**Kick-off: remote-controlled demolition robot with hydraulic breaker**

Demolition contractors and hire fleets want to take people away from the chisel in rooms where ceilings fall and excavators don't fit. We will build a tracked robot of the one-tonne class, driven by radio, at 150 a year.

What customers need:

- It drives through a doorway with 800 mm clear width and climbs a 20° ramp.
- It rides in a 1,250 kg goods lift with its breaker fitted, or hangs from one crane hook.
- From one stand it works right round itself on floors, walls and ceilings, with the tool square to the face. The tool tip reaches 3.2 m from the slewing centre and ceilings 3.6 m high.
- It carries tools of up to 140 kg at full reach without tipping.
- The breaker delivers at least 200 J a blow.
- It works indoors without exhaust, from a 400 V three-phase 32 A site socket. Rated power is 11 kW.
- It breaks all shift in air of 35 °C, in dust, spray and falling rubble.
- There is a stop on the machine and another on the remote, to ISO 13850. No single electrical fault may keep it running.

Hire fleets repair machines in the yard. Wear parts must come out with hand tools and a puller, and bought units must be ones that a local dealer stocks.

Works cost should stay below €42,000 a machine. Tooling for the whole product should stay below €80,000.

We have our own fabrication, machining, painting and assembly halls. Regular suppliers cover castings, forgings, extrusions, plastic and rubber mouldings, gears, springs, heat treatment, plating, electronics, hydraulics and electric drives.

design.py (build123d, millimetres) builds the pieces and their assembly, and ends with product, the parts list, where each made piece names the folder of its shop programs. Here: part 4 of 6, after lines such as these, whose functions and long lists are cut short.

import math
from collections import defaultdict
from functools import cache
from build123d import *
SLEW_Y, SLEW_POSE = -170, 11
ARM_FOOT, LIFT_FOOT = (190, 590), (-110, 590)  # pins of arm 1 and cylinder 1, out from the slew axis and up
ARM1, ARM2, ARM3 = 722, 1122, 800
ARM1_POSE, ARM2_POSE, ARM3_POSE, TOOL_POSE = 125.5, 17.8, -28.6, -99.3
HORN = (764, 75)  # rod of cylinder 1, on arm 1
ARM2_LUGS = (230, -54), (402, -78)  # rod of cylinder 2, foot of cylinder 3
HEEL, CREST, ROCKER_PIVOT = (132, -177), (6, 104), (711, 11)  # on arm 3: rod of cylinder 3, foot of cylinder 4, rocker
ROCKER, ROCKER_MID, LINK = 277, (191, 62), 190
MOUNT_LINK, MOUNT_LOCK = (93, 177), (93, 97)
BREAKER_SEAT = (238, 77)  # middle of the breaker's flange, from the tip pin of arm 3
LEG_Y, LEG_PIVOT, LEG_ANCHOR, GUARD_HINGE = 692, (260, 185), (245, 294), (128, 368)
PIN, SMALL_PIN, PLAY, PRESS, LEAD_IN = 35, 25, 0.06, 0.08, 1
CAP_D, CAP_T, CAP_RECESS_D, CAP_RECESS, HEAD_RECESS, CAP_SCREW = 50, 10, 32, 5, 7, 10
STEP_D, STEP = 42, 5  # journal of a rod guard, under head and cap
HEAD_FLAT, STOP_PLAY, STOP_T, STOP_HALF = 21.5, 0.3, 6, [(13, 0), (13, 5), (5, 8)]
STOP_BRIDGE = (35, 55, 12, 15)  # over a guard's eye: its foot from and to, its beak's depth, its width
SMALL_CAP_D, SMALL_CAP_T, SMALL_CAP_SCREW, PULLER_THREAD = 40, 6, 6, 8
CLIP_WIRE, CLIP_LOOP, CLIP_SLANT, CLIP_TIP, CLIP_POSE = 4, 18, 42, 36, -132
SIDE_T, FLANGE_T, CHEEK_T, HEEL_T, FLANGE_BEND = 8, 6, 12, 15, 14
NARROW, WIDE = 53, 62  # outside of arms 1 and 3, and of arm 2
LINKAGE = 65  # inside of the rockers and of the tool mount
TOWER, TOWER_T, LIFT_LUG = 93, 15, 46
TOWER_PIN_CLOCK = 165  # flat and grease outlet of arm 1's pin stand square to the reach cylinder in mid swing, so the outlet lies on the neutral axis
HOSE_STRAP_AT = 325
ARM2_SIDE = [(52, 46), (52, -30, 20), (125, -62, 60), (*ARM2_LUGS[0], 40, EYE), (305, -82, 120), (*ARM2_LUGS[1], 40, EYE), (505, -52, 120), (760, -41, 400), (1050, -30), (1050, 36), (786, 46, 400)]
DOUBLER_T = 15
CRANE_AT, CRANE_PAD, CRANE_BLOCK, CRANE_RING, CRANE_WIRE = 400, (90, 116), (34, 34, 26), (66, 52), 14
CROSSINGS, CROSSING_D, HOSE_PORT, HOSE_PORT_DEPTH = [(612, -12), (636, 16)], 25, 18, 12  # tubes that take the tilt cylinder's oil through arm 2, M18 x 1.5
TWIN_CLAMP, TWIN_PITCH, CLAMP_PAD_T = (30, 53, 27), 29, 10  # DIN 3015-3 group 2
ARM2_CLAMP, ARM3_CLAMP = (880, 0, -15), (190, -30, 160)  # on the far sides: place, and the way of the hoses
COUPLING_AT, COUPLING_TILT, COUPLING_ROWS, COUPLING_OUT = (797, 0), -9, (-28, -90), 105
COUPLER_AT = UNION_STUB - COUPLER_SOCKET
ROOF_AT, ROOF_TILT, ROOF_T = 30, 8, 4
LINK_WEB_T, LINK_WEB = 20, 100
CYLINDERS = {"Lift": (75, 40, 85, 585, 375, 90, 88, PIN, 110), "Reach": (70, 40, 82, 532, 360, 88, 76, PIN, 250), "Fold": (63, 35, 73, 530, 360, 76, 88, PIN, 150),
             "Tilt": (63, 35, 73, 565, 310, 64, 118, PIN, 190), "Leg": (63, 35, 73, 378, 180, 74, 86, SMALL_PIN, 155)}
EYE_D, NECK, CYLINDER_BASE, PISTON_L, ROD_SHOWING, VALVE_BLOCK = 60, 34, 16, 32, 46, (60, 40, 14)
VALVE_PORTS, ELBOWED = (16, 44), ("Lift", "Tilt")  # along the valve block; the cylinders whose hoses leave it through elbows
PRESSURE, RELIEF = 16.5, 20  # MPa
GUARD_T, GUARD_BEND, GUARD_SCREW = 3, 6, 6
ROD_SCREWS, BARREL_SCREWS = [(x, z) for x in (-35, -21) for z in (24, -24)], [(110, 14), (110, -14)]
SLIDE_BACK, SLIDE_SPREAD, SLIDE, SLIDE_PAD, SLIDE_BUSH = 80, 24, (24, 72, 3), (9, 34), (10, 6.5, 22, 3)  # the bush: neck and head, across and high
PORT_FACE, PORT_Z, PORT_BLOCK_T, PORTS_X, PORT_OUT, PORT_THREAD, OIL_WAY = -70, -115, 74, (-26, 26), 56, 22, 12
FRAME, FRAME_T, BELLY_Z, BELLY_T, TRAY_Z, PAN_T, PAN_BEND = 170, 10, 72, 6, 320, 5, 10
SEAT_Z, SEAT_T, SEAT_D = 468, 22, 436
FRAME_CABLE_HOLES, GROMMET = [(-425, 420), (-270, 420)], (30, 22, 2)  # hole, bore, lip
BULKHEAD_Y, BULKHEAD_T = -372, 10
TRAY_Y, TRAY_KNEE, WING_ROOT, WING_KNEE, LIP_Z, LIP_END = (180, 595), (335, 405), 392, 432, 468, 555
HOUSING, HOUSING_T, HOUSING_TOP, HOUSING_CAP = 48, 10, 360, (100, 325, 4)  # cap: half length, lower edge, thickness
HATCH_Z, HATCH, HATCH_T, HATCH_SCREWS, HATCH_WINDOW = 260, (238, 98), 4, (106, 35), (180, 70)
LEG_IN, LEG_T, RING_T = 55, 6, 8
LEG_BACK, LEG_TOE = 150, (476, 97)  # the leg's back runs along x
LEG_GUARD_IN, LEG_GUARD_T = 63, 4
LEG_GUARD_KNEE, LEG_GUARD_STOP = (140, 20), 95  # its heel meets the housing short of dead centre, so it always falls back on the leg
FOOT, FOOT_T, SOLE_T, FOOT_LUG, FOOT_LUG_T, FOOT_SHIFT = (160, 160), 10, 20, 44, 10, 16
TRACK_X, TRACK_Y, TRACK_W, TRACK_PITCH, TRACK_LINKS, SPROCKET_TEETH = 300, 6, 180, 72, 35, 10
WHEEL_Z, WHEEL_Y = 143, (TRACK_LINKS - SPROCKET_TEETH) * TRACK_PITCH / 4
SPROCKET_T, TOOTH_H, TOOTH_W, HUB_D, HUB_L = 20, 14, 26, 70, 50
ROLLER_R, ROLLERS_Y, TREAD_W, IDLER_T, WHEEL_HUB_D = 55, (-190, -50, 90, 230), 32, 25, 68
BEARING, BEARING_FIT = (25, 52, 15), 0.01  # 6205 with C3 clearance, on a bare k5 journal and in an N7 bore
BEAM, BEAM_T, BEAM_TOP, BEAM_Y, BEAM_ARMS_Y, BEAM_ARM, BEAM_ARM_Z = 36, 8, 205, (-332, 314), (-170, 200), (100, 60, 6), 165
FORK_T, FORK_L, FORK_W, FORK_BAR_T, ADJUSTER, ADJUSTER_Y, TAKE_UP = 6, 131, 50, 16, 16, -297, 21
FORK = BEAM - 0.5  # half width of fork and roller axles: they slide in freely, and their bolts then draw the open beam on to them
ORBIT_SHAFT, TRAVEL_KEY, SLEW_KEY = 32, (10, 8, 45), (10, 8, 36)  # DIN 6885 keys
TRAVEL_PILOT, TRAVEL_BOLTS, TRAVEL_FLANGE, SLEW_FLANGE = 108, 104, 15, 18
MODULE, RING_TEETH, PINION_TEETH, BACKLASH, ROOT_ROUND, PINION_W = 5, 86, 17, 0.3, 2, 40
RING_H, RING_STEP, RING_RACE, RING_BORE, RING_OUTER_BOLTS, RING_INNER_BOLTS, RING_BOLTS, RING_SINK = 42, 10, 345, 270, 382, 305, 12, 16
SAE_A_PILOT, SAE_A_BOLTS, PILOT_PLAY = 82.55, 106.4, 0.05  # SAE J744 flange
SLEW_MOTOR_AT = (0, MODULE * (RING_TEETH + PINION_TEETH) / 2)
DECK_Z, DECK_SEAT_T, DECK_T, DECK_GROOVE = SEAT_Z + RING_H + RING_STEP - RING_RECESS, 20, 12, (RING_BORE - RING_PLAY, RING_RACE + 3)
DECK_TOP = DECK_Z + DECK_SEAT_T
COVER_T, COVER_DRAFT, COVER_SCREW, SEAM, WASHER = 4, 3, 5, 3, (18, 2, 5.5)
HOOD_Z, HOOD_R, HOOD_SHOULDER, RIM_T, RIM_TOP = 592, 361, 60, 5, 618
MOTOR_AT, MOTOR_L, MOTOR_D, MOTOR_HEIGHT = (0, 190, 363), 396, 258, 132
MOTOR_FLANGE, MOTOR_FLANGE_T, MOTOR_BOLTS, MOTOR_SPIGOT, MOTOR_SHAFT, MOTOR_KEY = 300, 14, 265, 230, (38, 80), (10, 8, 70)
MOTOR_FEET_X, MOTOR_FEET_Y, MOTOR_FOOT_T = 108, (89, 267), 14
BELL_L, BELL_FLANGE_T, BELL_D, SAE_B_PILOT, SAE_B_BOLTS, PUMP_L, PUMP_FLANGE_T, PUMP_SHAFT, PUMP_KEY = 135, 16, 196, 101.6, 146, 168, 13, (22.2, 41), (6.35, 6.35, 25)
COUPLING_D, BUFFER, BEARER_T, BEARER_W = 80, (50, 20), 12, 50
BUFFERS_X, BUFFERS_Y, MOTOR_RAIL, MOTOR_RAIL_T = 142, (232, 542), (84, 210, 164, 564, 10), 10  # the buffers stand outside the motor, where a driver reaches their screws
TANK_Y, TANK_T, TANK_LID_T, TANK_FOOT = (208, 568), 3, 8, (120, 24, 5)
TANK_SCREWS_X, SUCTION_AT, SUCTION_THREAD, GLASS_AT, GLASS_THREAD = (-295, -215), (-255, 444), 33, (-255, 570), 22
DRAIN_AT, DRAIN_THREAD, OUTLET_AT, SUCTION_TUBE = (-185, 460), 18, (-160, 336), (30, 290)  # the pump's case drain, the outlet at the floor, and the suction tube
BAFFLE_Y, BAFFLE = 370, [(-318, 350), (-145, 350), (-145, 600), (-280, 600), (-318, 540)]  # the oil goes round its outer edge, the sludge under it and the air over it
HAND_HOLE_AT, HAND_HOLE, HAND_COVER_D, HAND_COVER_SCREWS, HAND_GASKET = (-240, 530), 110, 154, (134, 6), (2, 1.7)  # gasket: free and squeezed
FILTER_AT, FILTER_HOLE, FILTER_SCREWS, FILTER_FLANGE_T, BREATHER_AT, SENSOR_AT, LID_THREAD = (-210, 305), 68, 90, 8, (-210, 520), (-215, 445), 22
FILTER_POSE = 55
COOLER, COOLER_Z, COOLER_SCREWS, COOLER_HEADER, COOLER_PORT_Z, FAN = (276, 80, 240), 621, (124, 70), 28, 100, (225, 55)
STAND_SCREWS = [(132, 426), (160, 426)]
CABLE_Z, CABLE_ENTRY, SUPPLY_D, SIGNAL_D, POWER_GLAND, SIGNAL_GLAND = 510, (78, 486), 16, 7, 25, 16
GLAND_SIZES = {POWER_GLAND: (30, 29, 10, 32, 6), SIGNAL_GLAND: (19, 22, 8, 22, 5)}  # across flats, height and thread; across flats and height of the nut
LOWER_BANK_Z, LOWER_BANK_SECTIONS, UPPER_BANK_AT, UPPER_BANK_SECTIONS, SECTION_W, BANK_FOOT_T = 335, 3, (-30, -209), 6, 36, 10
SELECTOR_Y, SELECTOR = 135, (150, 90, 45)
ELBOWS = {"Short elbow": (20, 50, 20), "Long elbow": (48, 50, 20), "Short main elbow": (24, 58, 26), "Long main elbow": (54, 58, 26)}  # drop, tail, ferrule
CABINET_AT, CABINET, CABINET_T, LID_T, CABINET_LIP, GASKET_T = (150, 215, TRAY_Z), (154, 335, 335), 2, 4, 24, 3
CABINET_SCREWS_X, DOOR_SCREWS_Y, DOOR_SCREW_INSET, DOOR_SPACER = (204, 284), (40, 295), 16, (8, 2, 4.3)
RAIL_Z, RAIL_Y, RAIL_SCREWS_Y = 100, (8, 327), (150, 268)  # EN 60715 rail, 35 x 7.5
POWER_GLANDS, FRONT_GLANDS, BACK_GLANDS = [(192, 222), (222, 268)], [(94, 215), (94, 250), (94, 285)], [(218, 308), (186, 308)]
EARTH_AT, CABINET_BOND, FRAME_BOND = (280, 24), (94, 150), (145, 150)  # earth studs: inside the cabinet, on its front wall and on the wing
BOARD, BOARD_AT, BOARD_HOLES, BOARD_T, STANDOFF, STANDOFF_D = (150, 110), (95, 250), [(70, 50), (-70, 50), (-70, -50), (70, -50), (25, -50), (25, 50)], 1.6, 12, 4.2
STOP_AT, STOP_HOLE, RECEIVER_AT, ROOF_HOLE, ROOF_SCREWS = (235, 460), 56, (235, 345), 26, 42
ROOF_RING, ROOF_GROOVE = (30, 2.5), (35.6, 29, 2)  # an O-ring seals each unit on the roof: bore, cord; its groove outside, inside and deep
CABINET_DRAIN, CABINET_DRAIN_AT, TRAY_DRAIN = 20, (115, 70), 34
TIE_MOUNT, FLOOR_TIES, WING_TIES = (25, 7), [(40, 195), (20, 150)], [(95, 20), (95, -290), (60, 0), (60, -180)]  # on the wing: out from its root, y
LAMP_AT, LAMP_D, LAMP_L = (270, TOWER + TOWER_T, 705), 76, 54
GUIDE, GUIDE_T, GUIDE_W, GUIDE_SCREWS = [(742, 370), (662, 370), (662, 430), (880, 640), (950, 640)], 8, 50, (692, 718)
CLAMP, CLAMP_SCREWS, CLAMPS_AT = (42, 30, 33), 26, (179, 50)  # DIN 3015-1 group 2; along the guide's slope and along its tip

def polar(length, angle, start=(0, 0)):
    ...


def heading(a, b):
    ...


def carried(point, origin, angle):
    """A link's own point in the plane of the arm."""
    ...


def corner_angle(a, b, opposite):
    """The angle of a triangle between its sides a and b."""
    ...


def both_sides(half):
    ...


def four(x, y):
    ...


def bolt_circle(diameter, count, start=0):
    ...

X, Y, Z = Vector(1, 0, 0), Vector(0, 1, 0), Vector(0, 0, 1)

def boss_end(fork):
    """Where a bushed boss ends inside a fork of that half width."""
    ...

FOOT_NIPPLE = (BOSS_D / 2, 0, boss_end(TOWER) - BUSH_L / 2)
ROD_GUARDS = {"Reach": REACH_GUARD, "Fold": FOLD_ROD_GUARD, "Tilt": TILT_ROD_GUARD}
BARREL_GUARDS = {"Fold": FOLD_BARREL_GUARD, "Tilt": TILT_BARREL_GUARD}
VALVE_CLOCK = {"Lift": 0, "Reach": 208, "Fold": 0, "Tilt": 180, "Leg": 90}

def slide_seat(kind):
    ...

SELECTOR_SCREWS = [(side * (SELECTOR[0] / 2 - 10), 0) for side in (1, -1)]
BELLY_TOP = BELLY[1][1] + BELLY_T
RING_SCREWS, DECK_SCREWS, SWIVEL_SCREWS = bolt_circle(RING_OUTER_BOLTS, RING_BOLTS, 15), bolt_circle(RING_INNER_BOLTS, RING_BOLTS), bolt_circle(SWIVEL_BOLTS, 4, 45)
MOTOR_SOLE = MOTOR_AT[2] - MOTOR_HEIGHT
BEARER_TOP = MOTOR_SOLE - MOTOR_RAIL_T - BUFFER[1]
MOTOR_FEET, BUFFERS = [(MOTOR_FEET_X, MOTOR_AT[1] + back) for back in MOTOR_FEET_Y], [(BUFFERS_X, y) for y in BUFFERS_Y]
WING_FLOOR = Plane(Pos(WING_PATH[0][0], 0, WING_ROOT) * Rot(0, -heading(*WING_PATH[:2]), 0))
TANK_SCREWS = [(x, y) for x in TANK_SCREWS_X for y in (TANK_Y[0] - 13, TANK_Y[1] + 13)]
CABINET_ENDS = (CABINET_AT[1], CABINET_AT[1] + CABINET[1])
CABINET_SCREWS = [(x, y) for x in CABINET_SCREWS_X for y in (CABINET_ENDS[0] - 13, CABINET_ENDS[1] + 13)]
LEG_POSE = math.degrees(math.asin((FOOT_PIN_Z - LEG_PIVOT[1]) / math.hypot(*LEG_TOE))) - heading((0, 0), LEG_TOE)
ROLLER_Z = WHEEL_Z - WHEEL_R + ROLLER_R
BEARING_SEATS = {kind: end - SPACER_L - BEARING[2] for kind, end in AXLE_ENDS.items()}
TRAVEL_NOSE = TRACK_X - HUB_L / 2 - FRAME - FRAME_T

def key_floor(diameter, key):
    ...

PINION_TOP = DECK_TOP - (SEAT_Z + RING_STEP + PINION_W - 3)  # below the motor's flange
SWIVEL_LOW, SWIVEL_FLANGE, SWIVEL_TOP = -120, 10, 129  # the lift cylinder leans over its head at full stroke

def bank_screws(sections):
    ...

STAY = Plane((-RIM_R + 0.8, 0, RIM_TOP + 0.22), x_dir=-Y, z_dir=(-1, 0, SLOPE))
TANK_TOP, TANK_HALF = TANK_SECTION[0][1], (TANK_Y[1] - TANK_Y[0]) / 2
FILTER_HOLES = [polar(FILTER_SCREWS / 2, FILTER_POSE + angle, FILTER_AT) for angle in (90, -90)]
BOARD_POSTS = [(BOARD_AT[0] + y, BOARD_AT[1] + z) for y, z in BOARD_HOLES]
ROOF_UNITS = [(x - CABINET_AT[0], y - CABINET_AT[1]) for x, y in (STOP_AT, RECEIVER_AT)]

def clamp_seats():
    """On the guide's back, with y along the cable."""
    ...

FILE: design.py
def make_spring_clip():
    """Its straight leg lies in the lock pin's cross hole, and its waved leg has sprung over the pin."""
    grip, bend, y = (SMALL_PIN + CLIP_WIRE) / 2 - 0.15, 2 * CLIP_WIRE, 4.5 * CLIP_WIRE
    x = math.sqrt((grip + bend) ** 2 - y**2)
    shoulder = polar(CLIP_LOOP, 90 - CLIP_SLANT, (0, CLIP_LOOP))
    back = -x - shoulder[0] - (shoulder[1] - y + bend) / math.tan(math.radians(CLIP_SLANT / 2))
    waves = [(back + shoulder[0], shoulder[1]), (-x, y - bend), *[polar(grip, heading((0, 0), (side * x, y))) for side in (-1, 1)], polar(bend, -40, (x, y))]
    with BuildPart() as clip:
        with BuildLine() as path:
            last = Line((CLIP_TIP, 0), (back, 0))
            for point in waves:
                last = TangentArc(last @ 1, point, tangent=last % 1)
        with BuildSketch(Plane.YZ.offset(CLIP_TIP)):
            Circle(CLIP_WIRE / 2)
        sweep(path=path.line)
        chamfer(clip.faces().filter_by(Plane.YZ).sort_by(Axis.X)[-1].edges(), LEAD_IN)
    return clip.part


# ---------------------------------------------------------------- Where each copy goes, what it is joined to, and in which order

PLACES, BODIES, JOINS, ORDER, JOINTS, LOOPS, STOPS, COUPLES, FOLLOWERS, DRIVES = defaultdict(list), defaultdict(list), [], [], [], [], [], [], [], []
GROUND, UPRIGHT, ALONG, FLIP = Location(), Rot(90, 0, 0), Plane.YZ.location, Rot(180, 0, 0)


def spot(frame, *point):
    return [round(size, 3) for size in (frame * Pos(*point)).position]


def aim(frame, way):
    return [round(size, 5) for size in ((frame * Pos(*way)).position - frame.position).normalized()]


def copy(piece, body, place):
    PLACES[piece].append(place)
    BODIES[body].append(f"{piece}-{len(PLACES[piece])}")
    return BODIES[body][-1]


class Bench:
    """The steps of one sub-assembly, or of the machine itself."""

    def __init__(self, body, steps=None):
        self.body, self.steps = body, [] if steps is None else steps

    def step(self, names, place, way, travel):
        self.steps.append({"put": names, "from": aim(place, way), "travel": travel})

    def then(self, *moves):
        """The last step's way goes on round corners."""
        last = self.steps[-1]
        last["path"] = [list(Vector(last.pop("from")) * last.pop("travel")), *map(list, moves)]

    def put(self, piece, place, way=Z, travel=150, **joins):
        name = copy(piece, self.body, place)
        self.step([name], place, way, travel)
        JOINS.extend([name, other, kind] for kind, others in joins.items() for other in others)
        return name

    def several(self, piece, frame, points, z=0, travel=60):
        names = [copy(piece, self.body, frame * Pos(*point, z)) for point in points]
        self.step(names, frame, Z, travel)
        return names

    def pair(self, piece, frame, inside, thickness, onto=((), ())):
        """The same plate on both sides of the frame's middle plane."""
        return [self.put(piece, frame * Pos(0, 0, z), way, weld=others) for z, way, others in zip((inside, -inside - thickness), (Z, -Z), onto)]

    def bushes(self, frame, fork, *bosses):
        return [self.put("Bush", frame * turn * Pos(0, 0, boss_end(fork)), Z, 40, press=[boss]) for turn, boss in zip((GROUND, FLIP), bosses * 2)]

    def stop(self, frame, half, onto, piece="Pin stop"):
        """Welded to the far side of a fork, beside the flat of the pin that goes there."""
        lay = Pos(0, 0, -STOP_T) if piece == "Pin stop" else Rot(-90, 0, 0) * Pos(0, 0, -STOP_BRIDGE[3] / 2)
        self.put(piece, frame * Pos(0, 0, -half) * lay, -Z if piece == "Pin stop" else Y, 40, weld=[onto])

    def pin(self, piece, frame, half, step=0):
        name = self.put(piece, frame, -Z, 2 * half + 10)
        self.put("Guard cap" if step else "Pin cap", frame * Pos(0, 0, half), Z, 30)
        self.put(f"Bolt M10x{20 + step}", frame * Pos(0, 0, half + step + CAP_T - CAP_RECESS), Z, 30, glue=[name])
        self.put("Grease nipple", frame * FLIP * Pos(0, 0, half + step + CAP_T - HEAD_RECESS), Z, 20)
        return name

    def cover_screw(self, place):
        self.put("Cover washer", place, Z, 20)
        self.put("Button screw M5x12", place * Pos(0, 0, WASHER[1]), Z, 20)

    def take(self, name, other, place, way, travel):
        self.steps.append({"group": name, "steps": other.steps})
        self.step(["@" + name], place, way, travel)


def on(body):
    return Bench(body, ORDER)


def each(names):
    return [[name] for name in names]


def hinge(name, parent, frame, **more):
    JOINTS.append({"name": name, "type": "hinge", "on": parent, "moves": name, "at": spot(frame, 0, 0, 0), "axis": aim(frame, Z), **more})


def drive(joint, parts, rated, speed):
    """An orbital motor has a spring brake; a cylinder's brake is its load-holding valve"""
    DRIVES.append({"joint": joint, "by": parts, "rated": round(rated), "peak": round(rated * RELIEF / PRESSURE), "speed": speed, "brake": True})


def fit_cylinder(kind, name, plane, foot, head, parent, child, way, travel, turn=GROUND):
    """A cylinder with its guards between two pins; gives the frames of its two eyes, and its copies."""
    closed, stroke = CYLINDERS[kind][3:5]
    out = math.dist(foot, head) - closed
    frames = [plane * Pos(*end) * Rot(0, 0, heading(foot, head)) * turn for end in (foot, head)]
    parts = [copy(f"{kind} cylinder {part}", f"{name} {part}", frame) for part, frame in zip(("barrel", "rod"), frames)]
    bench = Bench(name + " barrel")
    bench.step(parts, frames[0], Y, 100)
    level = lambda frame, x, y: frame * Pos(x, y) * Rot(-90, 0, 0)
    if kind in BARREL_GUARDS:
        bench.put(kind + " barrel guard", frames[0], Y)
        bench.several("Button screw M6x10", level(frames[0], 0, BARREL_GUARDS[kind][1]), BARREL_SCREWS, GUARD_T, 30)
    if kind in ROD_GUARDS:
        seat, bushes, rod = level(frames[0], *slide_seat(kind)), bolt_circle(2 * SLIDE_SPREAD, 2, 90), Bench(name + " rod", bench.steps)
        bench.put("Guard slide", seat, Z, 30)
        rod.put(kind + " rod guard", frames[1], Y)
        rod.several("Button screw M6x12", level(frames[1], 0, ROD_GUARDS[kind][1]), ROD_SCREWS, GUARD_T, 30)
        bench.several("Slide bush", seat, bushes, travel=30)
        bench.several("Button screw M6x20", seat, bushes, SLIDE_BUSH[1] + SLIDE_BUSH[3], 30)
    on(None).take(name + " cylinder", bench, frames[0], way, travel)
    hinge(name + " barrel", parent, frames[0], range=[-120, 120])  # it turns only as far as its link takes it
    JOINTS.append({"name": name + " rod", "type": "slide", "on": name + " barrel", "moves": name + " rod", "at": spot(frames[1], 0, 0, 0), "axis": aim(frames[1], X), "range": [-out, stroke - out]})
    LOOPS.append({"between": [name + " rod", child], "at": spot(frames[1], 0, 0, 0), "axis": aim(plane, Z)})
    return frames, parts


def swing(kind, pivot, foot, head):
    """The range that a cylinder's stroke gives its joint, and the cylinder's length at each degree of it."""
    closed, stroke = CYLINDERS[kind][3:5]
    a, b, now = math.dist(pivot, foot), math.dist(pivot, head), math.dist(foot, head)
    way = math.copysign(1, math.sin(math.radians(heading(pivot, head) - heading(pivot, foot))))
    low, high = sorted(int(way * (corner_angle(a, b, length) - corner_angle(a, b, now))) for length in (closed, closed + stroke))
    return [low, high], [math.dist(foot, polar(b, heading(pivot, head) + angle, pivot)) for angle in range(low, high + 1)]


def least_torque(kind, lengths, pulls):
    """N m at the cylinder's shortest lever; pulls: it has to lift the load with its rod side too."""
    bore, rod = CYLINDERS[kind][:2]
    lever = min(abs(b - a) for a, b in zip(lengths, lengths[1:])) / math.radians(1)
    return PRESSURE * math.pi * (bore**2 - pulls * rod**2) / 4 * lever / 1000


def orbital_torque(displacement):
    return 0.85 * PRESSURE * displacement / (2 * math.pi)


SIDES = {"left": 1, "right": -1}
HOUSINGS = {"front": Pos(0, -LEG_Y) * UPRIGHT, "rear": Pos(0, LEG_Y) * Rot(0, 0, 180) * UPRIGHT}
ACROSS = Rot(0, 180, 0)
SEAT = Pos(0, SLEW_Y, SEAT_Z)
BULKHEAD = Pos(0, BULKHEAD_Y + BULKHEAD_T) * UPRIGHT
chassis = on("chassis")


def build_lower_frame():
    bench = Bench("chassis")
    belly = bench.put("Belly", ALONG, Y)
    bulkhead = bench.put("Bulkhead", BULKHEAD, Y, weld=[belly])
    sides = bench.pair("Frame side", ALONG, FRAME, FRAME_T, [[belly, bulkhead]] * 2)
    for y in BUFFERS_Y:
        bench.put("Motor bearer", Pos(0, y, BEARER_TOP - BEARER_T), Z, 300, weld=sides)
    bench.put("Ring seat", SEAT * Pos(0, 0, -SEAT_T), weld=[*sides, bulkhead])
    for (name, side), plate_ in zip(SIDES.items(), sides):
        beam, frame = Bench("chassis"), ALONG * Pos(TRACK_Y, 0, side * TRACK_X)
        top = beam.put("Beam top", Pos(side * TRACK_X, TRACK_Y, BEAM_TOP - BEAM_T))
        nut = beam.put("Adjuster plate", Pos(side * TRACK_X, TRACK_Y + ADJUSTER_Y + FORK_BAR_T, WHEEL_Z) * UPRIGHT, -Y, weld=[top])
        inner, _ = (beam.put(piece, frame * Pos(0, 0, way * (BEAM + BEAM_T / 2) - BEAM_T / 2), way * Z, weld=[top, nut]) for piece, way in (("Beam side", -side), ("Beam outer side", side)))
        for y in BEAM_ARMS_Y:
            beam.put("Beam arm", Pos(side * (FRAME + FRAME_T), TRACK_Y + y, BEAM_ARM_Z) * Rot(0, 0, 90 - 90 * side), -X, weld=[inner, plate_])
        bench.take(name + " track beam", beam, GROUND, side * X, 200)
    for side, plate_, tray_name, wing_name in zip(SIDES.values(), sides, ("Cabinet tray", "Tank tray"), ("Left wing", "Right wing")):
        pan = bench.put(tray_name, GROUND, side * X, 250, weld=[plate_])
        end = bench.put("Tray end", Pos(0, TRAY_Y[0] - PAN_T * (side < 0)) * Rot(0, 0, 90 - 90 * side) * UPRIGHT, X, 250, weld=[pan, plate_])
        bench.put(wing_name, GROUND, side * X, 250, weld=[plate_, end])
        bench.put("Rear plate", Pos(0, TRAY_Y[1] + PAN_T * (side > 0)) * Rot(0, 0, 90 - 90 * side) * UPRIGHT, -side * Z, weld=[pan])
    bench.put("Vented pan", GROUND, -Y, weld=sides)
    bench.put("Earth stud", WING_FLOOR.location * Pos(*FRAME_BOND, PAN_T), (0.4, 0, 1), 100, weld=["Left wing-1"])
    bosses = []
    for end, plane in HOUSINGS.items():
        housing = Bench("chassis")
        floor = housing.put("Housing floor", plane)
        plates = housing.pair("Housing plate", plane, HOUSING - HOUSING_T, HOUSING_T, [[floor], [floor, *sides]])
        housing.put("Housing cap", plane * Rot(0, -90, 0), Y, weld=plates)
        for half in (plane, plane * ACROSS):
            bosses.append((half * Pos(*LEG_PIVOT), housing.put("Leg boss", half * Pos(*LEG_PIVOT), weld=plates)))
            housing.put("Hinge tube", half * Pos(*GUARD_HINGE), Y, weld=plates)
        bench.take(end + " housing", housing, plane, Z, 150)
    chassis.take("lower frame", bench, GROUND, Z, 100)
    for frame, boss in bosses:
        chassis.bushes(frame, LEG_IN, boss)


def build_wheel(name, piece, frame):
    bench = Bench(name)
    hub = rim = bench.put("Idler hub" if piece == "Idler" else piece, frame)
    if piece == "Idler":
        rim = bench.put("Idler disc", frame * Pos(0, 0, -IDLER_T / 2), weld=[hub])
    bench.body = "chassis"
    shaft = bench.put(piece + " axle", frame)
    for turn in (GROUND, FLIP):
        seat = frame * turn * Pos(0, 0, BEARING_SEATS[piece])
        rings = [copy("Bearing inner ring", "chassis", seat), copy("Bearing outer ring", name, seat)]
        bench.step(rings, seat, Z, 60)
        JOINS.extend([[rings[0], shaft, "press"], [rings[1], hub, "press"]])
        Bench(name, bench.steps).put("Wheel seal", seat * Pos(0, 0, BEARING[2]), Z, 30, press=[hub])
        bench.put("Wheel spacer", seat * Pos(0, 0, BEARING[2]), Z, 30)
    hinge(name, "chassis", frame)
    return bench, rim


def bolt_axle(frame, bolt):
    for turn in (GROUND, FLIP):
        chassis.put(bolt, frame * turn * Pos(0, 0, BEAM + BEAM_T), Z, 35)


def travel_frame(side):
    return ALONG * Pos(TRACK_Y + WHEEL_Y, WHEEL_Z) * (GROUND if side > 0 else FLIP) * Pos(0, 0, FRAME + FRAME_T)

def build_track(name, side):
    frame, motor, body = ALONG * Pos(TRACK_Y, 0, side * TRACK_X), travel_frame(side), name + " sprocket"
    parts = [copy("Travel motor", "chassis", motor), copy("Travel motor shaft", body, motor)]
    chassis.step(parts, motor, Z, 380)
    chassis.several("Screw M10x25", motor, four(TRAVEL_BOLTS / 2, TRAVEL_BOLTS / 2), TRAVEL_FLANGE)
    on(body).put("Sprocket key", motor * Pos(key_floor(ORBIT_SHAFT, TRAVEL_KEY), 0, TRAVEL_NOSE + HUB_L / 2), X, 30)
    bench = Bench(body)
    hub = bench.put("Sprocket hub", motor * Pos(0, 0, TRAVEL_NOSE))
    sprocket = bench.put("Sprocket", frame * Pos(WHEEL_Y, WHEEL_Z, -SPROCKET_T / 2), weld=[hub])
    chassis.take(body, bench, motor, Z, 120)
    on(body).put("Pin cap", motor * Pos(0, 0, TRAVEL_NOSE + HUB_L))
    on(body).put("Bolt M10x20", motor * Pos(0, 0, TRAVEL_NOSE + HUB_L + CAP_T - CAP_RECESS), glue=parts[1:])  # the key takes the torque
    hinge(body, "chassis", frame * Pos(WHEEL_Y, WHEEL_Z))
    drive(body, parts, orbital_torque(250), 347)
    axis = frame * Pos(-WHEEL_Y, WHEEL_Z)
    fork = Bench("chassis")
    bar = fork.put("Fork bar", Pos(side * TRACK_X, TRACK_Y + FORK_L - WHEEL_Y, WHEEL_Z) * UPRIGHT)
    fork.pair("Fork arm", axis, FORK - FORK_T, FORK_T, [[bar]] * 2)
    chassis.take(name + " fork", fork, GROUND, -Z, 150)
    bench, idler = build_wheel(name + " idler", "Idler", axis)
    chassis.take(name + " idler", bench, GROUND, -Z, 250)
    bolt_axle(axis, "Bolt M12x30")
    adjuster = Pos(side * TRACK_X, TRACK_Y, WHEEL_Z) * Rot(-90, 0, 0)
    bench = Bench("chassis")
    bench.put("Bolt M16x70", adjuster * Pos(0, 0, FORK_L - WHEEL_Y + 70))
    bench.put("Nut M16", adjuster * Pos(0, 0, ADJUSTER_Y + FORK_BAR_T), -Z, 70)
    chassis.take(name + " adjuster", bench, adjuster, Z, 50)
    COUPLES.append({"follows": name + " idler", "drive": body, "between": [idler, sprocket], "belt": f"Track-{len(PLACES['Track']) + 1}"})
    for number, y in enumerate(ROLLERS_Y, 1):
        bench, roller = build_wheel(f"{name} roller {number}", "Roller", frame * Pos(y, ROLLER_Z))
        chassis.take(f"{name} roller {number}", bench, GROUND, -Z, 150)
        bolt_axle(frame * Pos(y, ROLLER_Z), "Bolt M12x25")
        COUPLES.append({"follows": f"{name} roller {number}", "drive": body, "between": [roller, sprocket], "belt": COUPLES[-1]["belt"]})
    ORDER.append({"put": [copy("Track", "chassis", frame * Pos(0, WHEEL_Z))], "in_place": "wound"})  # levered over the slackened idler; it runs round its wheels


LEG_CYLINDERS = {}


def build_leg(name, plane):
    frame = plane * Pos(*LEG_PIVOT) * Rot(0, 0, LEG_POSE)
    toe = carried(LEG_TOE, LEG_PIVOT, LEG_POSE)
    outward = GROUND if aim(plane, Z)[1] * plane.position.Y < 0 else ACROSS
    LEG_CYLINDERS[name], parts = fit_cylinder("Leg", name, plane, LEG_ANCHOR, toe, "chassis", name, X, 150)
    anchor = plane * Pos(*LEG_ANCHOR) * outward
    chassis.put("Anchor pin", anchor, -Z, 120)
    chassis.put("Anchor cap", anchor * Pos(0, 0, HOUSING), Z, 20)
    chassis.put("Sunk screw M6x16", anchor * Pos(0, 0, HOUSING + SMALL_CAP_T), Z, 25)
    bench = Bench(name)
    far = bench.put("Leg left half", frame)
    shell = bench.put("Leg right half", frame, weld=[far, bench.put("Leg belly", frame, weld=[far])])
    hip, toe_pin = (plane * Pos(*point) * outward for point in (LEG_PIVOT, toe))
    for piece, place, pivot in (("Leg doubler", frame, hip), ("Toe doubler", frame * Pos(*LEG_TOE), toe_pin)):
        doublers = bench.pair(piece, place, LEG_IN + LEG_T, RING_T, each([shell, far]))
        bench.stop(pivot, LEG_IN + LEG_T + RING_T, doublers[outward is GROUND])
    chassis.take(name, bench, frame, Z, 0)
    ORDER[-1].update({"from": aim(frame, (1, 0.05, 0)), "travel": 560})
    on(name).pin("Leg pin", hip, LEG_IN + LEG_T + RING_T)
    reach, lengths = swing("Leg", LEG_PIVOT, LEG_ANCHOR, toe)
    hinge(name, "chassis", frame, range=reach)
    drive(name, parts, least_torque("Leg", lengths[: 10 - reach[0]], pulls=False), 25)  # while the foot can reach the floor

    foot, ankle = Bench(name + " foot"), plane * Pos(*toe)
    floor = plane * Pos(toe[0], 0) * Rot(-90, 0, 0)
    pad = foot.put("Foot plate", floor * Pos(0, 0, SOLE_T))
    lugs = foot.pair("Foot lug", ankle, FOOT_LUG, FOOT_LUG_T, [[pad]] * 2)
    foot.put("Sole", floor, -Z, glue=[pad])
    chassis.take(foot.body, foot, GROUND, -Z, 150)
    on(name).pin("Leg pin", toe_pin, LEG_IN + LEG_T + RING_T)
    hinge(foot.body, name, ankle, range=list(FOOT_SWING), holds_by="load", after={name: 20})
    STOPS.extend({"joint": foot.body, "at": angle, "between": [stop, shell]} for angle, stop in zip(FOOT_SWING, (pad, lugs[0])))

    flap, knuckle = Bench(name + " guard"), plane * Pos(*GUARD_HINGE)
    top = flap.put("Leg guard top", knuckle)
    flap.pair("Leg guard side", knuckle, LEG_GUARD_IN, LEG_GUARD_T, [[top]] * 2)
    chassis.take(flap.body, flap, GROUND, Z, 200)
    chassis.put("Spring pin", knuckle * outward * FLIP * Pos(0, 0, -LEG_GUARD_IN - LEG_GUARD_T - 1), Z, 170, press=[f"Hinge tube-{len(LEG_CYLINDERS)}"])
    hinge(flap.body, "chassis", knuckle, range=[-15, LEG_GUARD_STOP])  # downward it turns only as far as the leg lets it
    STOPS.append({"joint": flap.body, "at": LEG_GUARD_STOP, "between": [top, "Housing plate-1" if plane.position.Y < 0 else "Housing plate-3"]})
    FOLLOWERS.append({"joint": flap.body, "between": [top, shell], "toward": -1})


FOOT_SWING = (-13.6, 30.4)
SHAFT = Pos(*MOTOR_AT) * UPRIGHT
PUMP = SHAFT * Pos(0, 0, BELL_L)
LOWER_BANK = BULKHEAD * Pos(0, LOWER_BANK_Z, BULKHEAD_T) * Rot(0, 0, 180)
LEG_VALVES = Pos(0, SELECTOR_Y, BELLY_TOP)
TANK_FRONT, TANK_REAR = (Pos(0, y) * UPRIGHT for y in TANK_Y)
TANK_LID = Pos(0, 0, TANK_TOP + TANK_LID_T)
STAND = Pos(0, TRAY_Y[1]) * UPRIGHT
COOLER_FACE = STAND * Pos(0, COOLER_Z, PAN_T)


def build_power_pack():
    chassis.put("Leg selector", LEG_VALVES, Z, 700)
    chassis.several("Button screw M6x16", LEG_VALVES, SELECTOR_SCREWS, BANK_FOOT_T, 700)
    chassis.several("Rubber buffer", GROUND, both_sides(BUFFERS), BEARER_TOP, 600)
    pack = Bench("pump shaft")
    motor = [copy("Motor", "chassis", SHAFT), copy("Motor rotor", pack.body, SHAFT)]
    pack.step(motor, SHAFT, Z, 100)
    pack.put("Motor key", SHAFT * Pos(key_floor(MOTOR_SHAFT[0], MOTOR_KEY), 0, MOTOR_SHAFT[1] / 2), X, 30)
    pack.put("Jaw coupling", SHAFT)
    pack.body = "chassis"
    pack.put("Bell housing", SHAFT)
    for x, y in bolt_circle(MOTOR_BOLTS, 4, 45):
        pack.put("Bolt M12x30", SHAFT * Pos(x, y, -MOTOR_FLANGE_T) * FLIP, Z, 32)
        pack.then((x, 0, y))
    for side, turn in ((1, Pos(0, 0, -MOTOR_RAIL_T)), (-1, ACROSS)):
        pack.put("Motor rail", Pos(0, 0, MOTOR_SOLE) * turn, -side * Z)
        pack.several("Screw M10x40", FLIP, [(side * x, -y) for x, y in MOTOR_FEET], MOTOR_RAIL_T - MOTOR_SOLE)
        pack.several("Lock nut M10", GROUND, [(side * x, y) for x, y in MOTOR_FEET], MOTOR_SOLE + MOTOR_FOOT_T, 18)
        pack.then(side * 80 * X)
    chassis.take("motor", pack, GROUND, Z, 600)
    chassis.several("Screw M10x20", GROUND, both_sides(BUFFERS), MOTOR_SOLE, 500)
    pump = Bench("pump shaft")
    pump.step([copy("Pump", "chassis", PUMP), copy("Pump shaft", pump.body, PUMP)], PUMP, Z, 100)
    pump.put("Pump key", PUMP * Pos(key_floor(PUMP_SHAFT[0], PUMP_KEY), 0, 14 - PUMP_SHAFT[1]), X, 30)
    chassis.take("pump", pump, PUMP, Z, 44)
    chassis.then(-400 * Z)
    chassis.several("Screw M12x30", PUMP, bolt_circle(SAE_B_BOLTS, 2), PUMP_FLANGE_T, 32)
    chassis.then(-400 * Z)
    hinge("pump shaft", "chassis", SHAFT)
    DRIVES.append({"joint": "pump shaft", "by": motor, "rated": 72, "peak": 180, "speed": 8700})
    chassis.put("Lower valve bank", LOWER_BANK, Z, 25)
    chassis.then(500 * Z)
    chassis.several("Screw M8x20", LOWER_BANK, bank_screws(LOWER_BANK_SECTIONS), BANK_FOOT_T, 30)
    chassis.then(500 * Z)


def bolt_to_tray(points):
    chassis.several("Screw M8x20", GROUND, points, TRAY_Z + TANK_FOOT[2], 500)
    for x, y in points:
        chassis.put("Lock nut M8", Pos(x, y, TRAY_Z - PAN_T) * FLIP, Z, 12)
        chassis.then((math.copysign(250, x), 0, 0))


def build_tank():
    tank, middle = Bench("chassis"), Pos(0, sum(TANK_Y) / 2) * UPRIGHT
    shell = tank.put("Tank shell", middle)
    walls = [shell, tank.put("Tank wall", middle, X, weld=[shell])]
    tank.put("Tank baffle", Pos(0, BAFFLE_Y) * UPRIGHT, Z, 200, weld=walls[1:])
    ends = [tank.put("Tank front", TANK_FRONT * Pos(0, 0, -TANK_LID_T), weld=walls), tank.put("Tank rear", TANK_REAR, -Z, weld=walls)]
    tank.put("Tank lid", Pos(0, 0, TANK_TOP), weld=walls + ends)
    for y, angle, end in zip(TANK_Y, (180, 0), ends):
        tank.put("Mounting foot", Pos(sum(TANK_SCREWS_X) / 2, y, TRAY_Z) * Rot(0, 0, angle), Y, weld=[end])
    tank.put("Suction fitting", TANK_FRONT * Pos(*SUCTION_AT), Z, 320)
    tank.put("Drain fitting", TANK_FRONT * Pos(*DRAIN_AT))
    tank.put("Sight glass", TANK_FRONT * Pos(*GLASS_AT))
    for piece, point in (("Return filter", FILTER_AT), ("Breather", BREATHER_AT), ("Oil sensor", SENSOR_AT)):
        tank.put(piece, TANK_LID * Pos(*point) * Rot(0, 0, FILTER_POSE), Z, 260)
    tank.several("Screw M8x16", TANK_LID, FILTER_HOLES, FILTER_FLANGE_T)
    chassis.take("tank", tank, GROUND, Z, 500)
    bolt_to_tray(TANK_SCREWS)
    chassis.put("Drain valve", TANK_REAR * Pos(*OUTLET_AT) * FLIP, Z, 30)
    chassis.then(70 * X, 400 * Z)
    opening, squeezed = TANK_REAR * Pos(*HAND_HOLE_AT) * FLIP, HAND_GASKET[1]
    chassis.put("Tank gasket", opening)
    chassis.put("Tank cover", opening * Pos(0, 0, squeezed))
    chassis.several("Button screw M6x16", opening, bolt_circle(*HAND_COVER_SCREWS), squeezed + PAN_T)
    chassis.put("Cooler stand", STAND, Y, 350)
    chassis.several("Button screw M6x12", STAND * ACROSS, both_sides(STAND_SCREWS), PAN_T, 20)
    chassis.put("Gland M25", STAND * Pos(*CABLE_ENTRY) * FLIP, Z, 30)


BOX = Pos(*CABINET_AT)
BACK_WALL = BOX * ALONG
CONTROLLER = BACK_WALL * Pos(*BOARD_AT, CABINET_T + STANDOFF)
RAIL_NAMES = {"supply": "Power supply", "breaker": "Circuit breaker", "relay": "Phase relay", "starter": "Motor starter", "motor": "Motor terminals", "mains": "Main breaker"}
PLUG = Pos(0, 1250, 36) * Rot(-90, 0, 0)


def build_cabinet():
    box = Bench("chassis")
    wall = box.put("Cabinet wall", BOX)
    floor = box.put("Cabinet floor", BOX, -Z, weld=[wall])
    box.put("Cabinet roof", BOX, weld=[wall])
    for y, angle in zip(CABINET_ENDS, (180, 0)):
        box.put("Mounting foot", Pos(sum(CABINET_SCREWS_X) / 2, y, TRAY_Z) * Rot(0, 0, angle), Y, weld=[wall])
    box.put("Earth stud", BACK_WALL * Pos(*EARTH_AT, CABINET_T), Z, 90, weld=[wall])
    box.then((100, 0, 50))
    box.put("Earth stud", BOX * UPRIGHT * Pos(*CABINET_BOND), Z, 30, weld=[wall])
    for point in FLOOR_TIES:
        box.put("Tie mount", BOX * Pos(*point, LID_T), (1, 0, 0.5), 200, glue=[floor])
    for out, y in WING_TIES:
        chassis.put("Tie mount", WING_FLOOR.location * Pos(out, y, PAN_T), (0.4, 0, 1), 100, glue=["Left wing-1"])
    for point in FRAME_CABLE_HOLES:
        chassis.put("Grommet", ALONG * Pos(*point, FRAME), Z, 20, snap=["Frame side-1"])
    box.put("Cabinet drain", BOX * Pos(*CABINET_DRAIN_AT) * FLIP, Z, 20)
    studs = [(y, RAIL_Z) for y in RAIL_SCREWS_Y]
    for piece, points in (("Rail stud", studs), ("Standoff", BOARD_POSTS)):
        for point in points:
            box.put(piece, BACK_WALL * Pos(*point), -Z, 20, press=[wall])
    rail = box.put("Rail", BOX * Pos(0, 0, RAIL_Z), X, 200)
    box.several("Lock nut M4", BACK_WALL, studs, CABINET_T + 1, 200)
    for piece in RAIL_NAMES.values():
        box.put(piece, BOX * Pos(0, 0, RAIL_Z), X, 200, snap=[rail])
    box.put("Controller board", CONTROLLER, Z, 200)
    box.several("Screw M3x6", CONTROLLER, BOARD_HOLES, BOARD_T, 200)
    behind = lambda points: (BACK_WALL * FLIP, [(y, -z) for y, z in points])
    for size, outside, points in ((POWER_GLAND, *behind(POWER_GLANDS)), (SIGNAL_GLAND, BOX * UPRIGHT, FRONT_GLANDS), (SIGNAL_GLAND, *behind(BACK_GLANDS))):
        box.several(f"Gland M{size}", outside, points)
        box.several(f"Gland nut M{size}", outside * FLIP, [(x, -y) for x, y in points], CABINET_T, GLAND_SIZES[size][2])
        box.then((200, 0, -30))
    for piece, point in zip(("Stop button", "Receiver"), ROOF_UNITS):
        box.put("Roof O-ring", BOX * Pos(*point, CABINET[2] + ROOF_GROOVE[2] / 2), Z, 20)
        box.put(piece, BOX * Pos(*point, CABINET[2]))
        box.several("Screw M4x8", BOX * Pos(*point, CABINET[2]), bolt_circle(2 * ROOF_SCREWS, 2, 90), 4)
    chassis.take("cabinet", box, GROUND, Z, 500)
    bolt_to_tray(CABINET_SCREWS)
    chassis.put("Cooler", COOLER_FACE, Y, 300)
    chassis.several("Button screw M6x16", COOLER_FACE * FLIP, four(*COOLER_SCREWS), PAN_T)
    chassis.put("Cable guide", ALONG, X)
    chassis.several("Screw M8x25", GROUND, [(0, y) for y in GUIDE_SCREWS], GUIDE[0][1] + GUIDE_T, 28)
    chassis.several("Lock nut M8", FLIP, [(0, -y) for y in GUIDE_SCREWS], HOUSING_CAP[2] - GUIDE[0][1], GUIDE[0][1] - HATCH_Z)
    chassis.then(150 * Y)
    for seat in clamp_seats():
        chassis.put("Cable clamp", ALONG * seat.location, Z, 40)
        chassis.several("Screw M6x40", ALONG * seat.location, bolt_circle(CLAMP_SCREWS, 2), CLAMP[2])
    chassis.put("Mains plug", PLUG, -Y)


TURRET = Pos(0, SLEW_Y) * Rot(0, 0, SLEW_POSE)
ARM = TURRET * UPRIGHT
SLEW_MOTOR = TURRET * Pos(*SLEW_MOTOR_AT, DECK_TOP) * FLIP
UPPER_BANK = TURRET * Pos(*UPPER_BANK_AT, DECK_TOP)
LAMP = TURRET * Pos(*LAMP_AT) * ALONG
turret = on("turret")


def build_turret():
    chassis.step([copy("Swivel body", "chassis", SEAT), copy("Swivel spool", "turret", TURRET * Pos(0, 0, SEAT_Z))], SEAT, Z, 450)
    chassis.several("Screw M8x20", SEAT, SWIVEL_SCREWS, SWIVEL_FLANGE)
    ring = [copy("Slew ring outer", "chassis", SEAT), copy("Slew ring inner", "turret", TURRET * Pos(0, 0, SEAT_Z))]
    chassis.step(ring, SEAT, Z, 350)
    chassis.several("Screw M12x40", SEAT, RING_SCREWS, RING_H - RING_SINK)
    frame = Bench("turret")
    deck = frame.put("Deck", TURRET * Pos(0, 0, DECK_TOP - DECK_T))
    seat = frame.put("Deck seat", TURRET * Pos(0, 0, DECK_Z), weld=[deck])
    lugs = frame.pair("Lift lug", ARM, LIFT_LUG, TOWER_T, [[deck, seat]] * 2)
    towers = frame.pair("Tower plate", ARM, TOWER, TOWER_T, [[deck, seat]] * 2)
    frame.stop(ARM * Pos(*LIFT_FOOT), LIFT_LUG + TOWER_T, lugs[1])
    frame.stop(TOWER_PIN, TOWER + TOWER_T, towers[1])
    frame.put("Lamp bracket", TURRET * ALONG * Pos(0, 0, LAMP_AT[0] - FLANGE_T), Y, weld=[deck, towers[1]])
    rim = frame.put("Turret rim", TURRET, -Z, weld=[deck])
    frame.put("Hood stay", TURRET * STAY.location * Pos(0, 0, -RIM_T), Y, weld=[rim])
    shaft, bench = SLEW_MOTOR * Rot(0, 0, -90), Bench("slew pinion", frame.steps)
    parts = [copy("Slew motor", "turret", SLEW_MOTOR), copy("Slew motor shaft", bench.body, shaft)]
    frame.step(parts, GROUND, Z, 320)
    frame.several("Screw M12x35", SLEW_MOTOR * FLIP, bolt_circle(SAE_A_BOLTS, 2), SLEW_FLANGE, 300)
    bench.put("Pinion key", shaft * Pos(key_floor(ORBIT_SHAFT, SLEW_KEY), 0, PINION_TOP + PINION_W / 2), X, 40)
    pinion = bench.put("Slew pinion", shaft * Pos(0, 0, PINION_TOP))
    bench.put("Pin cap", shaft * Pos(0, 0, PINION_TOP + PINION_W))
    bench.put("Bolt M10x20", shaft * Pos(0, 0, PINION_TOP + PINION_W + CAP_T - CAP_RECESS), glue=parts[1:])
    turret.take("turret frame", frame, GROUND, Z, 350)
    turret.several("Screw M12x35", TURRET, DECK_SCREWS, DECK_TOP, 40)
    hinge("turret", "chassis", SEAT)
    hinge(bench.body, "turret", SLEW_MOTOR * FLIP)
    COUPLES.append({"follows": bench.body, "drive": "turret", "ratio": RING_TEETH / PINION_TEETH, "between": [pinion, ring[0]]})
    drive("turret", parts, 0.95 * orbital_torque(200) * RING_TEETH / PINION_TEETH, 36)


ELBOW = polar(ARM1, ARM1_POSE, ARM_FOOT)
KNUCKLE = polar(ARM2, ARM2_POSE, ELBOW)
WRIST = polar(ARM3, ARM3_POSE, KNUCKLE)
ROCKER_AT, LINK_FOOT = carried(ROCKER_PIVOT, KNUCKLE, ARM3_POSE), carried(MOUNT_LINK, WRIST, TOOL_POSE)


def rocker_angle(tilt):
    foot = carried(MOUNT_LINK, WRIST, TOOL_POSE + tilt)
    return heading(ROCKER_AT, foot) + corner_angle(ROCKER, math.dist(ROCKER_AT, foot), LINK)


ROCKER_POSE = rocker_angle(0)
LINK_HEAD = polar(ROCKER, ROCKER_POSE, ROCKER_AT)
A1, A2, A3, MOUNT, ROCK, TIE = (ARM * Pos(*point) * Rot(0, 0, angle) for point, angle in (
    (ARM_FOOT, ARM1_POSE), (ELBOW, ARM2_POSE), (KNUCKLE, ARM3_POSE), (WRIST, TOOL_POSE), (ROCKER_AT, ROCKER_POSE), (LINK_HEAD, heading(LINK_HEAD, LINK_FOOT))))
COUPLINGS = A2 * Pos(*COUPLING_AT) * Rot(0, 0, COUPLING_TILT)
BREAKER = MOUNT * Plane((*BREAKER_SEAT, 0), x_dir=Y, z_dir=-X).location
PORTS = BREAKER * Pos(0, PORT_FACE, PORT_Z) * UPRIGHT
UNION_TAILS, COUPLER_LENGTHS = (90, 200), (140, 265)
REACH_PIN, FOLD_PIN, HEEL_PIN, CREST_PIN = (link * Pos(*point) * Rot(0, 0, flat) for link, point, flat in ((A2, ARM2_LUGS[0], 90), (A2, ARM2_LUGS[1], 100), (A3, HEEL, 55), (A3, CREST, -115)))
TOWER_PIN = ARM * Pos(*ARM_FOOT) * Rot(0, 0, TOWER_PIN_CLOCK)
HOSE_CLAMPS = [link * Pos(x, y, -half - CLAMP_PAD_T) * Rot(0, 0, way) * FLIP for link, half, (x, y, way) in ((A2, WIDE + CHEEK_T, ARM2_CLAMP), (A3, NARROW, ARM3_CLAMP))]
ARM_CYLINDERS, TAILS = {}, defaultdict(list)


def fit_elbow(bench, line, piece, place):
    """Screws an elbow into a port, and notes where the line's hose leaves it."""
    bench.put(piece, place, Z, 25)
    drop, tail = ELBOWS[piece][:2]
    TAILS[line].append((bench.body, place * Pos(tail, 0, drop)))


def valve_block(kind):
    return ARM_CYLINDERS[kind][0] * Rot(VALVE_CLOCK[kind], 0, 0) * Pos(CYLINDERS[kind][-1], 0, CYLINDERS[kind][2] / 2)


def fit_valve_elbows(kind, pieces, angle):
    for piece, along in zip(pieces, VALVE_PORTS):
        fit_elbow(on(kind.lower() + " barrel"), kind + " valve", piece, valve_block(kind) * Pos(along, 0, VALVE_BLOCK[2]) * Rot(0, 0, angle))


def build_arm_1():
    bench = Bench("arm 1")
    far = bench.put("Arm 1 side", A1 * Pos(0, 0, -NARROW))
    flanges = [bench.put(piece, A1, weld=[far]) for piece in ("Arm 1 front", "Arm 1 back")]
    sides = [bench.put("Arm 1 side", A1 * Pos(0, 0, NARROW - SIDE_T), weld=flanges), far]
    cheeks = bench.pair("Foot doubler", A1, NARROW, CHEEK_T, each(sides))
    feet = [bench.put("Foot boss", A1 * turn, weld=[side, cheek]) for turn, side, cheek in zip((GROUND, FLIP), sides, cheeks)]
    boss = bench.put("Elbow boss", A1 * Pos(ARM1, 0), weld=sides)
    doublers = bench.pair("Horn doubler", A1 * Pos(*HORN), NARROW, RING_T, each(sides))
    bench.stop(A1 * Pos(*HORN), NARROW + RING_T, doublers[1])
    bench.put("Hose strap", A1 * Pos(HOSE_STRAP_AT, 0, NARROW) * Plane.YZ.location, Y, weld=sides[:1])
    bench.bushes(A1, TOWER, *feet)
    bench.bushes(A2, WIDE, boss)
    for turn in (GROUND, FLIP):
        bench.put("Grease nipple", A1 * turn * Pos(*FOOT_NIPPLE) * ALONG, Z, 20)
    turret.take("arm 1", bench, GROUND, Z, 300)
    horn, lug = carried(HORN, ARM_FOOT, ARM1_POSE), carried(ARM2_LUGS[0], ELBOW, ARM2_POSE)
    ARM_CYLINDERS["Reach"], parts = fit_cylinder("Reach", "reach", ARM, ARM_FOOT, lug, "turret", "arm 2", Y, 60, FLIP)
    turret.pin("Long pin", TOWER_PIN, TOWER + TOWER_T)
    ARM_CYLINDERS["Lift"], lift = fit_cylinder("Lift", "lift", ARM, LIFT_FOOT, horn, "turret", "arm 1", (0.45, 1, 0), 104)
    turret.then(700 * Vector(aim(ARM_CYLINDERS["Lift"][0], X)))
    turret.pin("Short pin", ARM * Pos(*LIFT_FOOT), LIFT_LUG + TOWER_T)
    on("arm 1").pin("Short pin", A1 * Pos(*HORN), NARROW + RING_T)
    reach, lengths = swing("Lift", ARM_FOOT, LIFT_FOOT, horn)
    hinge("arm 1", "turret", A1, range=reach)
    drive("arm 1", lift, least_torque("Lift", lengths, pulls=True), 20)
    reach, lengths = swing("Reach", ELBOW, ARM_FOOT, lug)
    hinge("arm 2", "arm 1", A2, range=reach)
    drive("arm 2", parts, least_torque("Reach", lengths, pulls=False), 20)


def build_arm_2():
    bench = Bench("arm 2")
    far = bench.put("Arm 2 side", A2 * Pos(0, 0, -WIDE))
    flanges = [bench.put(piece, A2, weld=[far]) for piece in ("Arm 2 top", "Arm 2 belly")]
    sides = [bench.put("Arm 2 side", A2 * Pos(0, 0, WIDE - SIDE_T), weld=flanges), far]
    rear = bench.pair("Rear cheek", A2, WIDE, CHEEK_T, each(sides))[1]
    cheek, far_cheek = bench.pair("Front cheek", A2, WIDE, CHEEK_T, each(sides))
    for z, side in zip((WIDE - SIDE_T - DOUBLER_T, SIDE_T - WIDE), sides):
        bench.put("Arm 2 doubler", A2 * Pos(0, 0, z), -Y, weld=[side, flanges[1]])
    for frame, onto in ((A2, rear), (A3, far_cheek)):
        bench.stop(frame, WIDE + CHEEK_T, onto)
    for frame in (REACH_PIN, FOLD_PIN):
        bench.stop(frame, WIDE, far, "Bridge stop")
    for point in CROSSINGS:
        bench.put("Crossing tube", A2 * Pos(*point), weld=sides)
    bench.put("Clamp pad", HOSE_CLAMPS[0] * Pos(0, 0, -CLAMP_PAD_T), weld=[far_cheek])
    back = A2 * Pos(CRANE_AT, ARM2_SIDE[0][1])
    pad, eye = bench.put("Crane pad", back * Rot(-90, 0, 0), weld=sides), back * Pos(0, CHEEK_T + CRANE_WIRE / 2)
    block, ring = copy("Crane block", "arm 2", eye), copy("Crane ring", "crane ring", eye)
    bench.step([block, ring], eye, Y, 60)
    JOINS.append([block, pad, "weld"])
    hinge("crane ring", "arm 2", eye, range=[0, 180], holds_by="hand")
    STOPS.extend({"joint": "crane ring", "at": angle, "between": [ring, pad]} for angle in (0, 180))
    bench.put("Coupling plate", COUPLINGS * Pos(FLANGE_T, 0) * Rot(0, -90, 0), X, weld=[cheek])
    bench.put("Coupling foot", A2 * Pos(0, 0, WIDE + CHEEK_T), weld=[cheek])
    bench.put("Coupling roof", A2 * Pos(0, ROOF_AT, WIDE + CHEEK_T + 0.6) * Rot(90 + ROOF_TILT, 0, 0), Y, weld=[cheek])
    for row, size in zip(COUPLING_ROWS, ("Short", "Long")):
        line = COUPLINGS * Pos(0, row, COUPLING_OUT) * Rot(0, 90, 0)
        bench.put(size + " bulkhead union", line, -Z, 60)
        bench.put("Bulkhead nut", line * Pos(0, 0, FLANGE_T), Z, 40)
        bench.put(size + " coupler", line * Pos(0, 0, COUPLER_AT), Z, 60)
    turret.take("arm 2", bench, A2, (0.3, 1, 0), 300)
    on("arm 2").pin("Elbow pin", A2, WIDE + CHEEK_T)
    on("arm 2").pin("Lug pin", REACH_PIN, WIDE, STEP)

def build_arm_3():
    bench = Bench("arm 3")
    far = bench.put("Arm 3 side", A3 * Pos(0, 0, -NARROW))
    flanges = [bench.put(piece, A3, weld=[far]) for piece in ("Arm 3 top", "Arm 3 belly", "Arm 3 brow")]
    sides = [bench.put("Arm 3 side", A3 * Pos(0, 0, NARROW - SIDE_T), weld=flanges), far]
    pivots = [(A3, WIDE, "Elbow boss"), (ROCK, LINKAGE, "Linkage boss"), (MOUNT, LINKAGE, "Linkage boss")]
    bosses = [bench.put(piece, frame, weld=sides) for frame, _, piece in pivots]
    bench.pair("Heel doubler", A3 * Pos(*HEEL), NARROW, HEEL_T, each(sides))
    for z, side in zip((NARROW - SIDE_T - CHEEK_T, SIDE_T - NARROW), sides):
        bench.put("Crest doubler", A3 * Pos(*CREST, z), Y, weld=[side])
    bench.stop(HEEL_PIN, NARROW, far, "Heel stop")
    bench.stop(CREST_PIN, NARROW, far, "Bridge stop")
    bench.put("Clamp pad", HOSE_CLAMPS[1] * Pos(0, 0, -CLAMP_PAD_T), weld=[far])
    for (frame, fork, _), boss in zip(pivots, bosses):
        bench.bushes(frame, fork, boss)
    turret.take("arm 3", bench, A2, X, 300)
    on("arm 2").pin("Elbow pin", A3, WIDE + CHEEK_T)
    lug, heel = carried(ARM2_LUGS[1], ELBOW, ARM2_POSE), carried(HEEL, KNUCKLE, ARM3_POSE)
    ARM_CYLINDERS["Fold"], parts = fit_cylinder("Fold", "fold", ARM, lug, heel, "arm 2", "arm 3", Y, 200, FLIP)
    on("arm 2").pin("Lug pin", FOLD_PIN, WIDE, STEP)
    on("arm 3").pin("Heel pin", HEEL_PIN, NARROW + HEEL_T, STEP)
    reach, lengths = swing("Fold", KNUCKLE, lug, heel)
    hinge("arm 3", "arm 2", A3, range=reach)
    drive("arm 3", parts, least_torque("Fold", lengths, pulls=True), 30)


def build_linkage():
    crest, middle = carried(CREST, KNUCKLE, ARM3_POSE), carried(ROCKER_MID, ROCKER_AT, ROCKER_POSE)
    mount = Bench("tool")
    floor = mount.put("Mount floor", MOUNT)
    sides = mount.pair("Mount side", MOUNT, LINKAGE, CHEEK_T, [[floor]] * 2)
    for turn, side in zip((GROUND, FLIP), sides):
        trunnion = mount.put("Trunnion", MOUNT * turn, weld=[side])
        mount.put("Lock boss", MOUNT * Pos(*MOUNT_LOCK) * turn, weld=[side])
    mount.stop(MOUNT, TOWER + TOWER_T, trunnion)
    mount.stop(MOUNT * Pos(*MOUNT_LINK), LINKAGE + CHEEK_T, sides[1])
    turret.take("tool mount", mount, MOUNT, X, 200)
    on("tool").pin("Long pin", MOUNT, TOWER + TOWER_T)
    link = Bench("link")
    web = link.put("Link web", TIE * Rot(90, 0, 0) * Pos(0, 0, -LINK_WEB_T / 2))
    bosses = [link.put("Linkage boss", TIE * Pos(end, 0), weld=[web]) for end in (0, LINK)]
    for end, boss in zip((0, LINK), bosses):
        link.bushes(TIE * Pos(end, 0), LINKAGE, boss)
    turret.take("link", link, MOUNT, (-0.2, 1, 0), 200)
    on("tool").pin("Linkage pin", MOUNT * Pos(*MOUNT_LINK), LINKAGE + CHEEK_T)
    rocker = Bench("rocker")
    plates = rocker.pair("Rocker", ROCK, LINKAGE, CHEEK_T, [[rocker.put("Rocker web", ROCK)]] * 2)
    for point in ((0, 0), ROCKER_MID, (ROCKER, 0)):
        rocker.stop(ROCK * Pos(*point), LINKAGE + CHEEK_T, plates[1])
    turret.take("rocker", rocker, A3, Y, 200)
    for point in ((0, 0), (ROCKER, 0)):
        on("rocker").pin("Linkage pin", ROCK * Pos(*point), LINKAGE + CHEEK_T)
    ARM_CYLINDERS["Tilt"], parts = fit_cylinder("Tilt", "tilt", ARM, crest, middle, "arm 3", "rocker", Y, 200)
    on("arm 3").pin("Crest pin", CREST_PIN, NARROW, STEP)
    on("rocker").pin("Linkage pin", ROCK * Pos(*ROCKER_MID), LINKAGE + CHEEK_T)
    closed, stroke = CYLINDERS["Tilt"][3:5]
    lengths = {angle: math.dist(crest, carried(ROCKER_MID, ROCKER_AT, rocker_angle(angle))) for angle in range(-45, 125)}
    reach = [angle for angle, length in lengths.items() if closed <= length <= closed + stroke]
    hinge("tool", "arm 3", MOUNT, range=[reach[0], reach[-1]])
    hinge("rocker", "arm 3", ROCK, range=[-30, 100])  # rocker and link turn only as far as the tool takes them
    hinge("link", "rocker", TIE, range=[-60, 60])
    LOOPS.append({"between": ["link", "tool"], "at": spot(TIE, LINK, 0, 0), "axis": aim(ARM, Z)})
    drive("tool", parts, least_torque("Tilt", [lengths[angle] for angle in reach], pulls=True), 50)
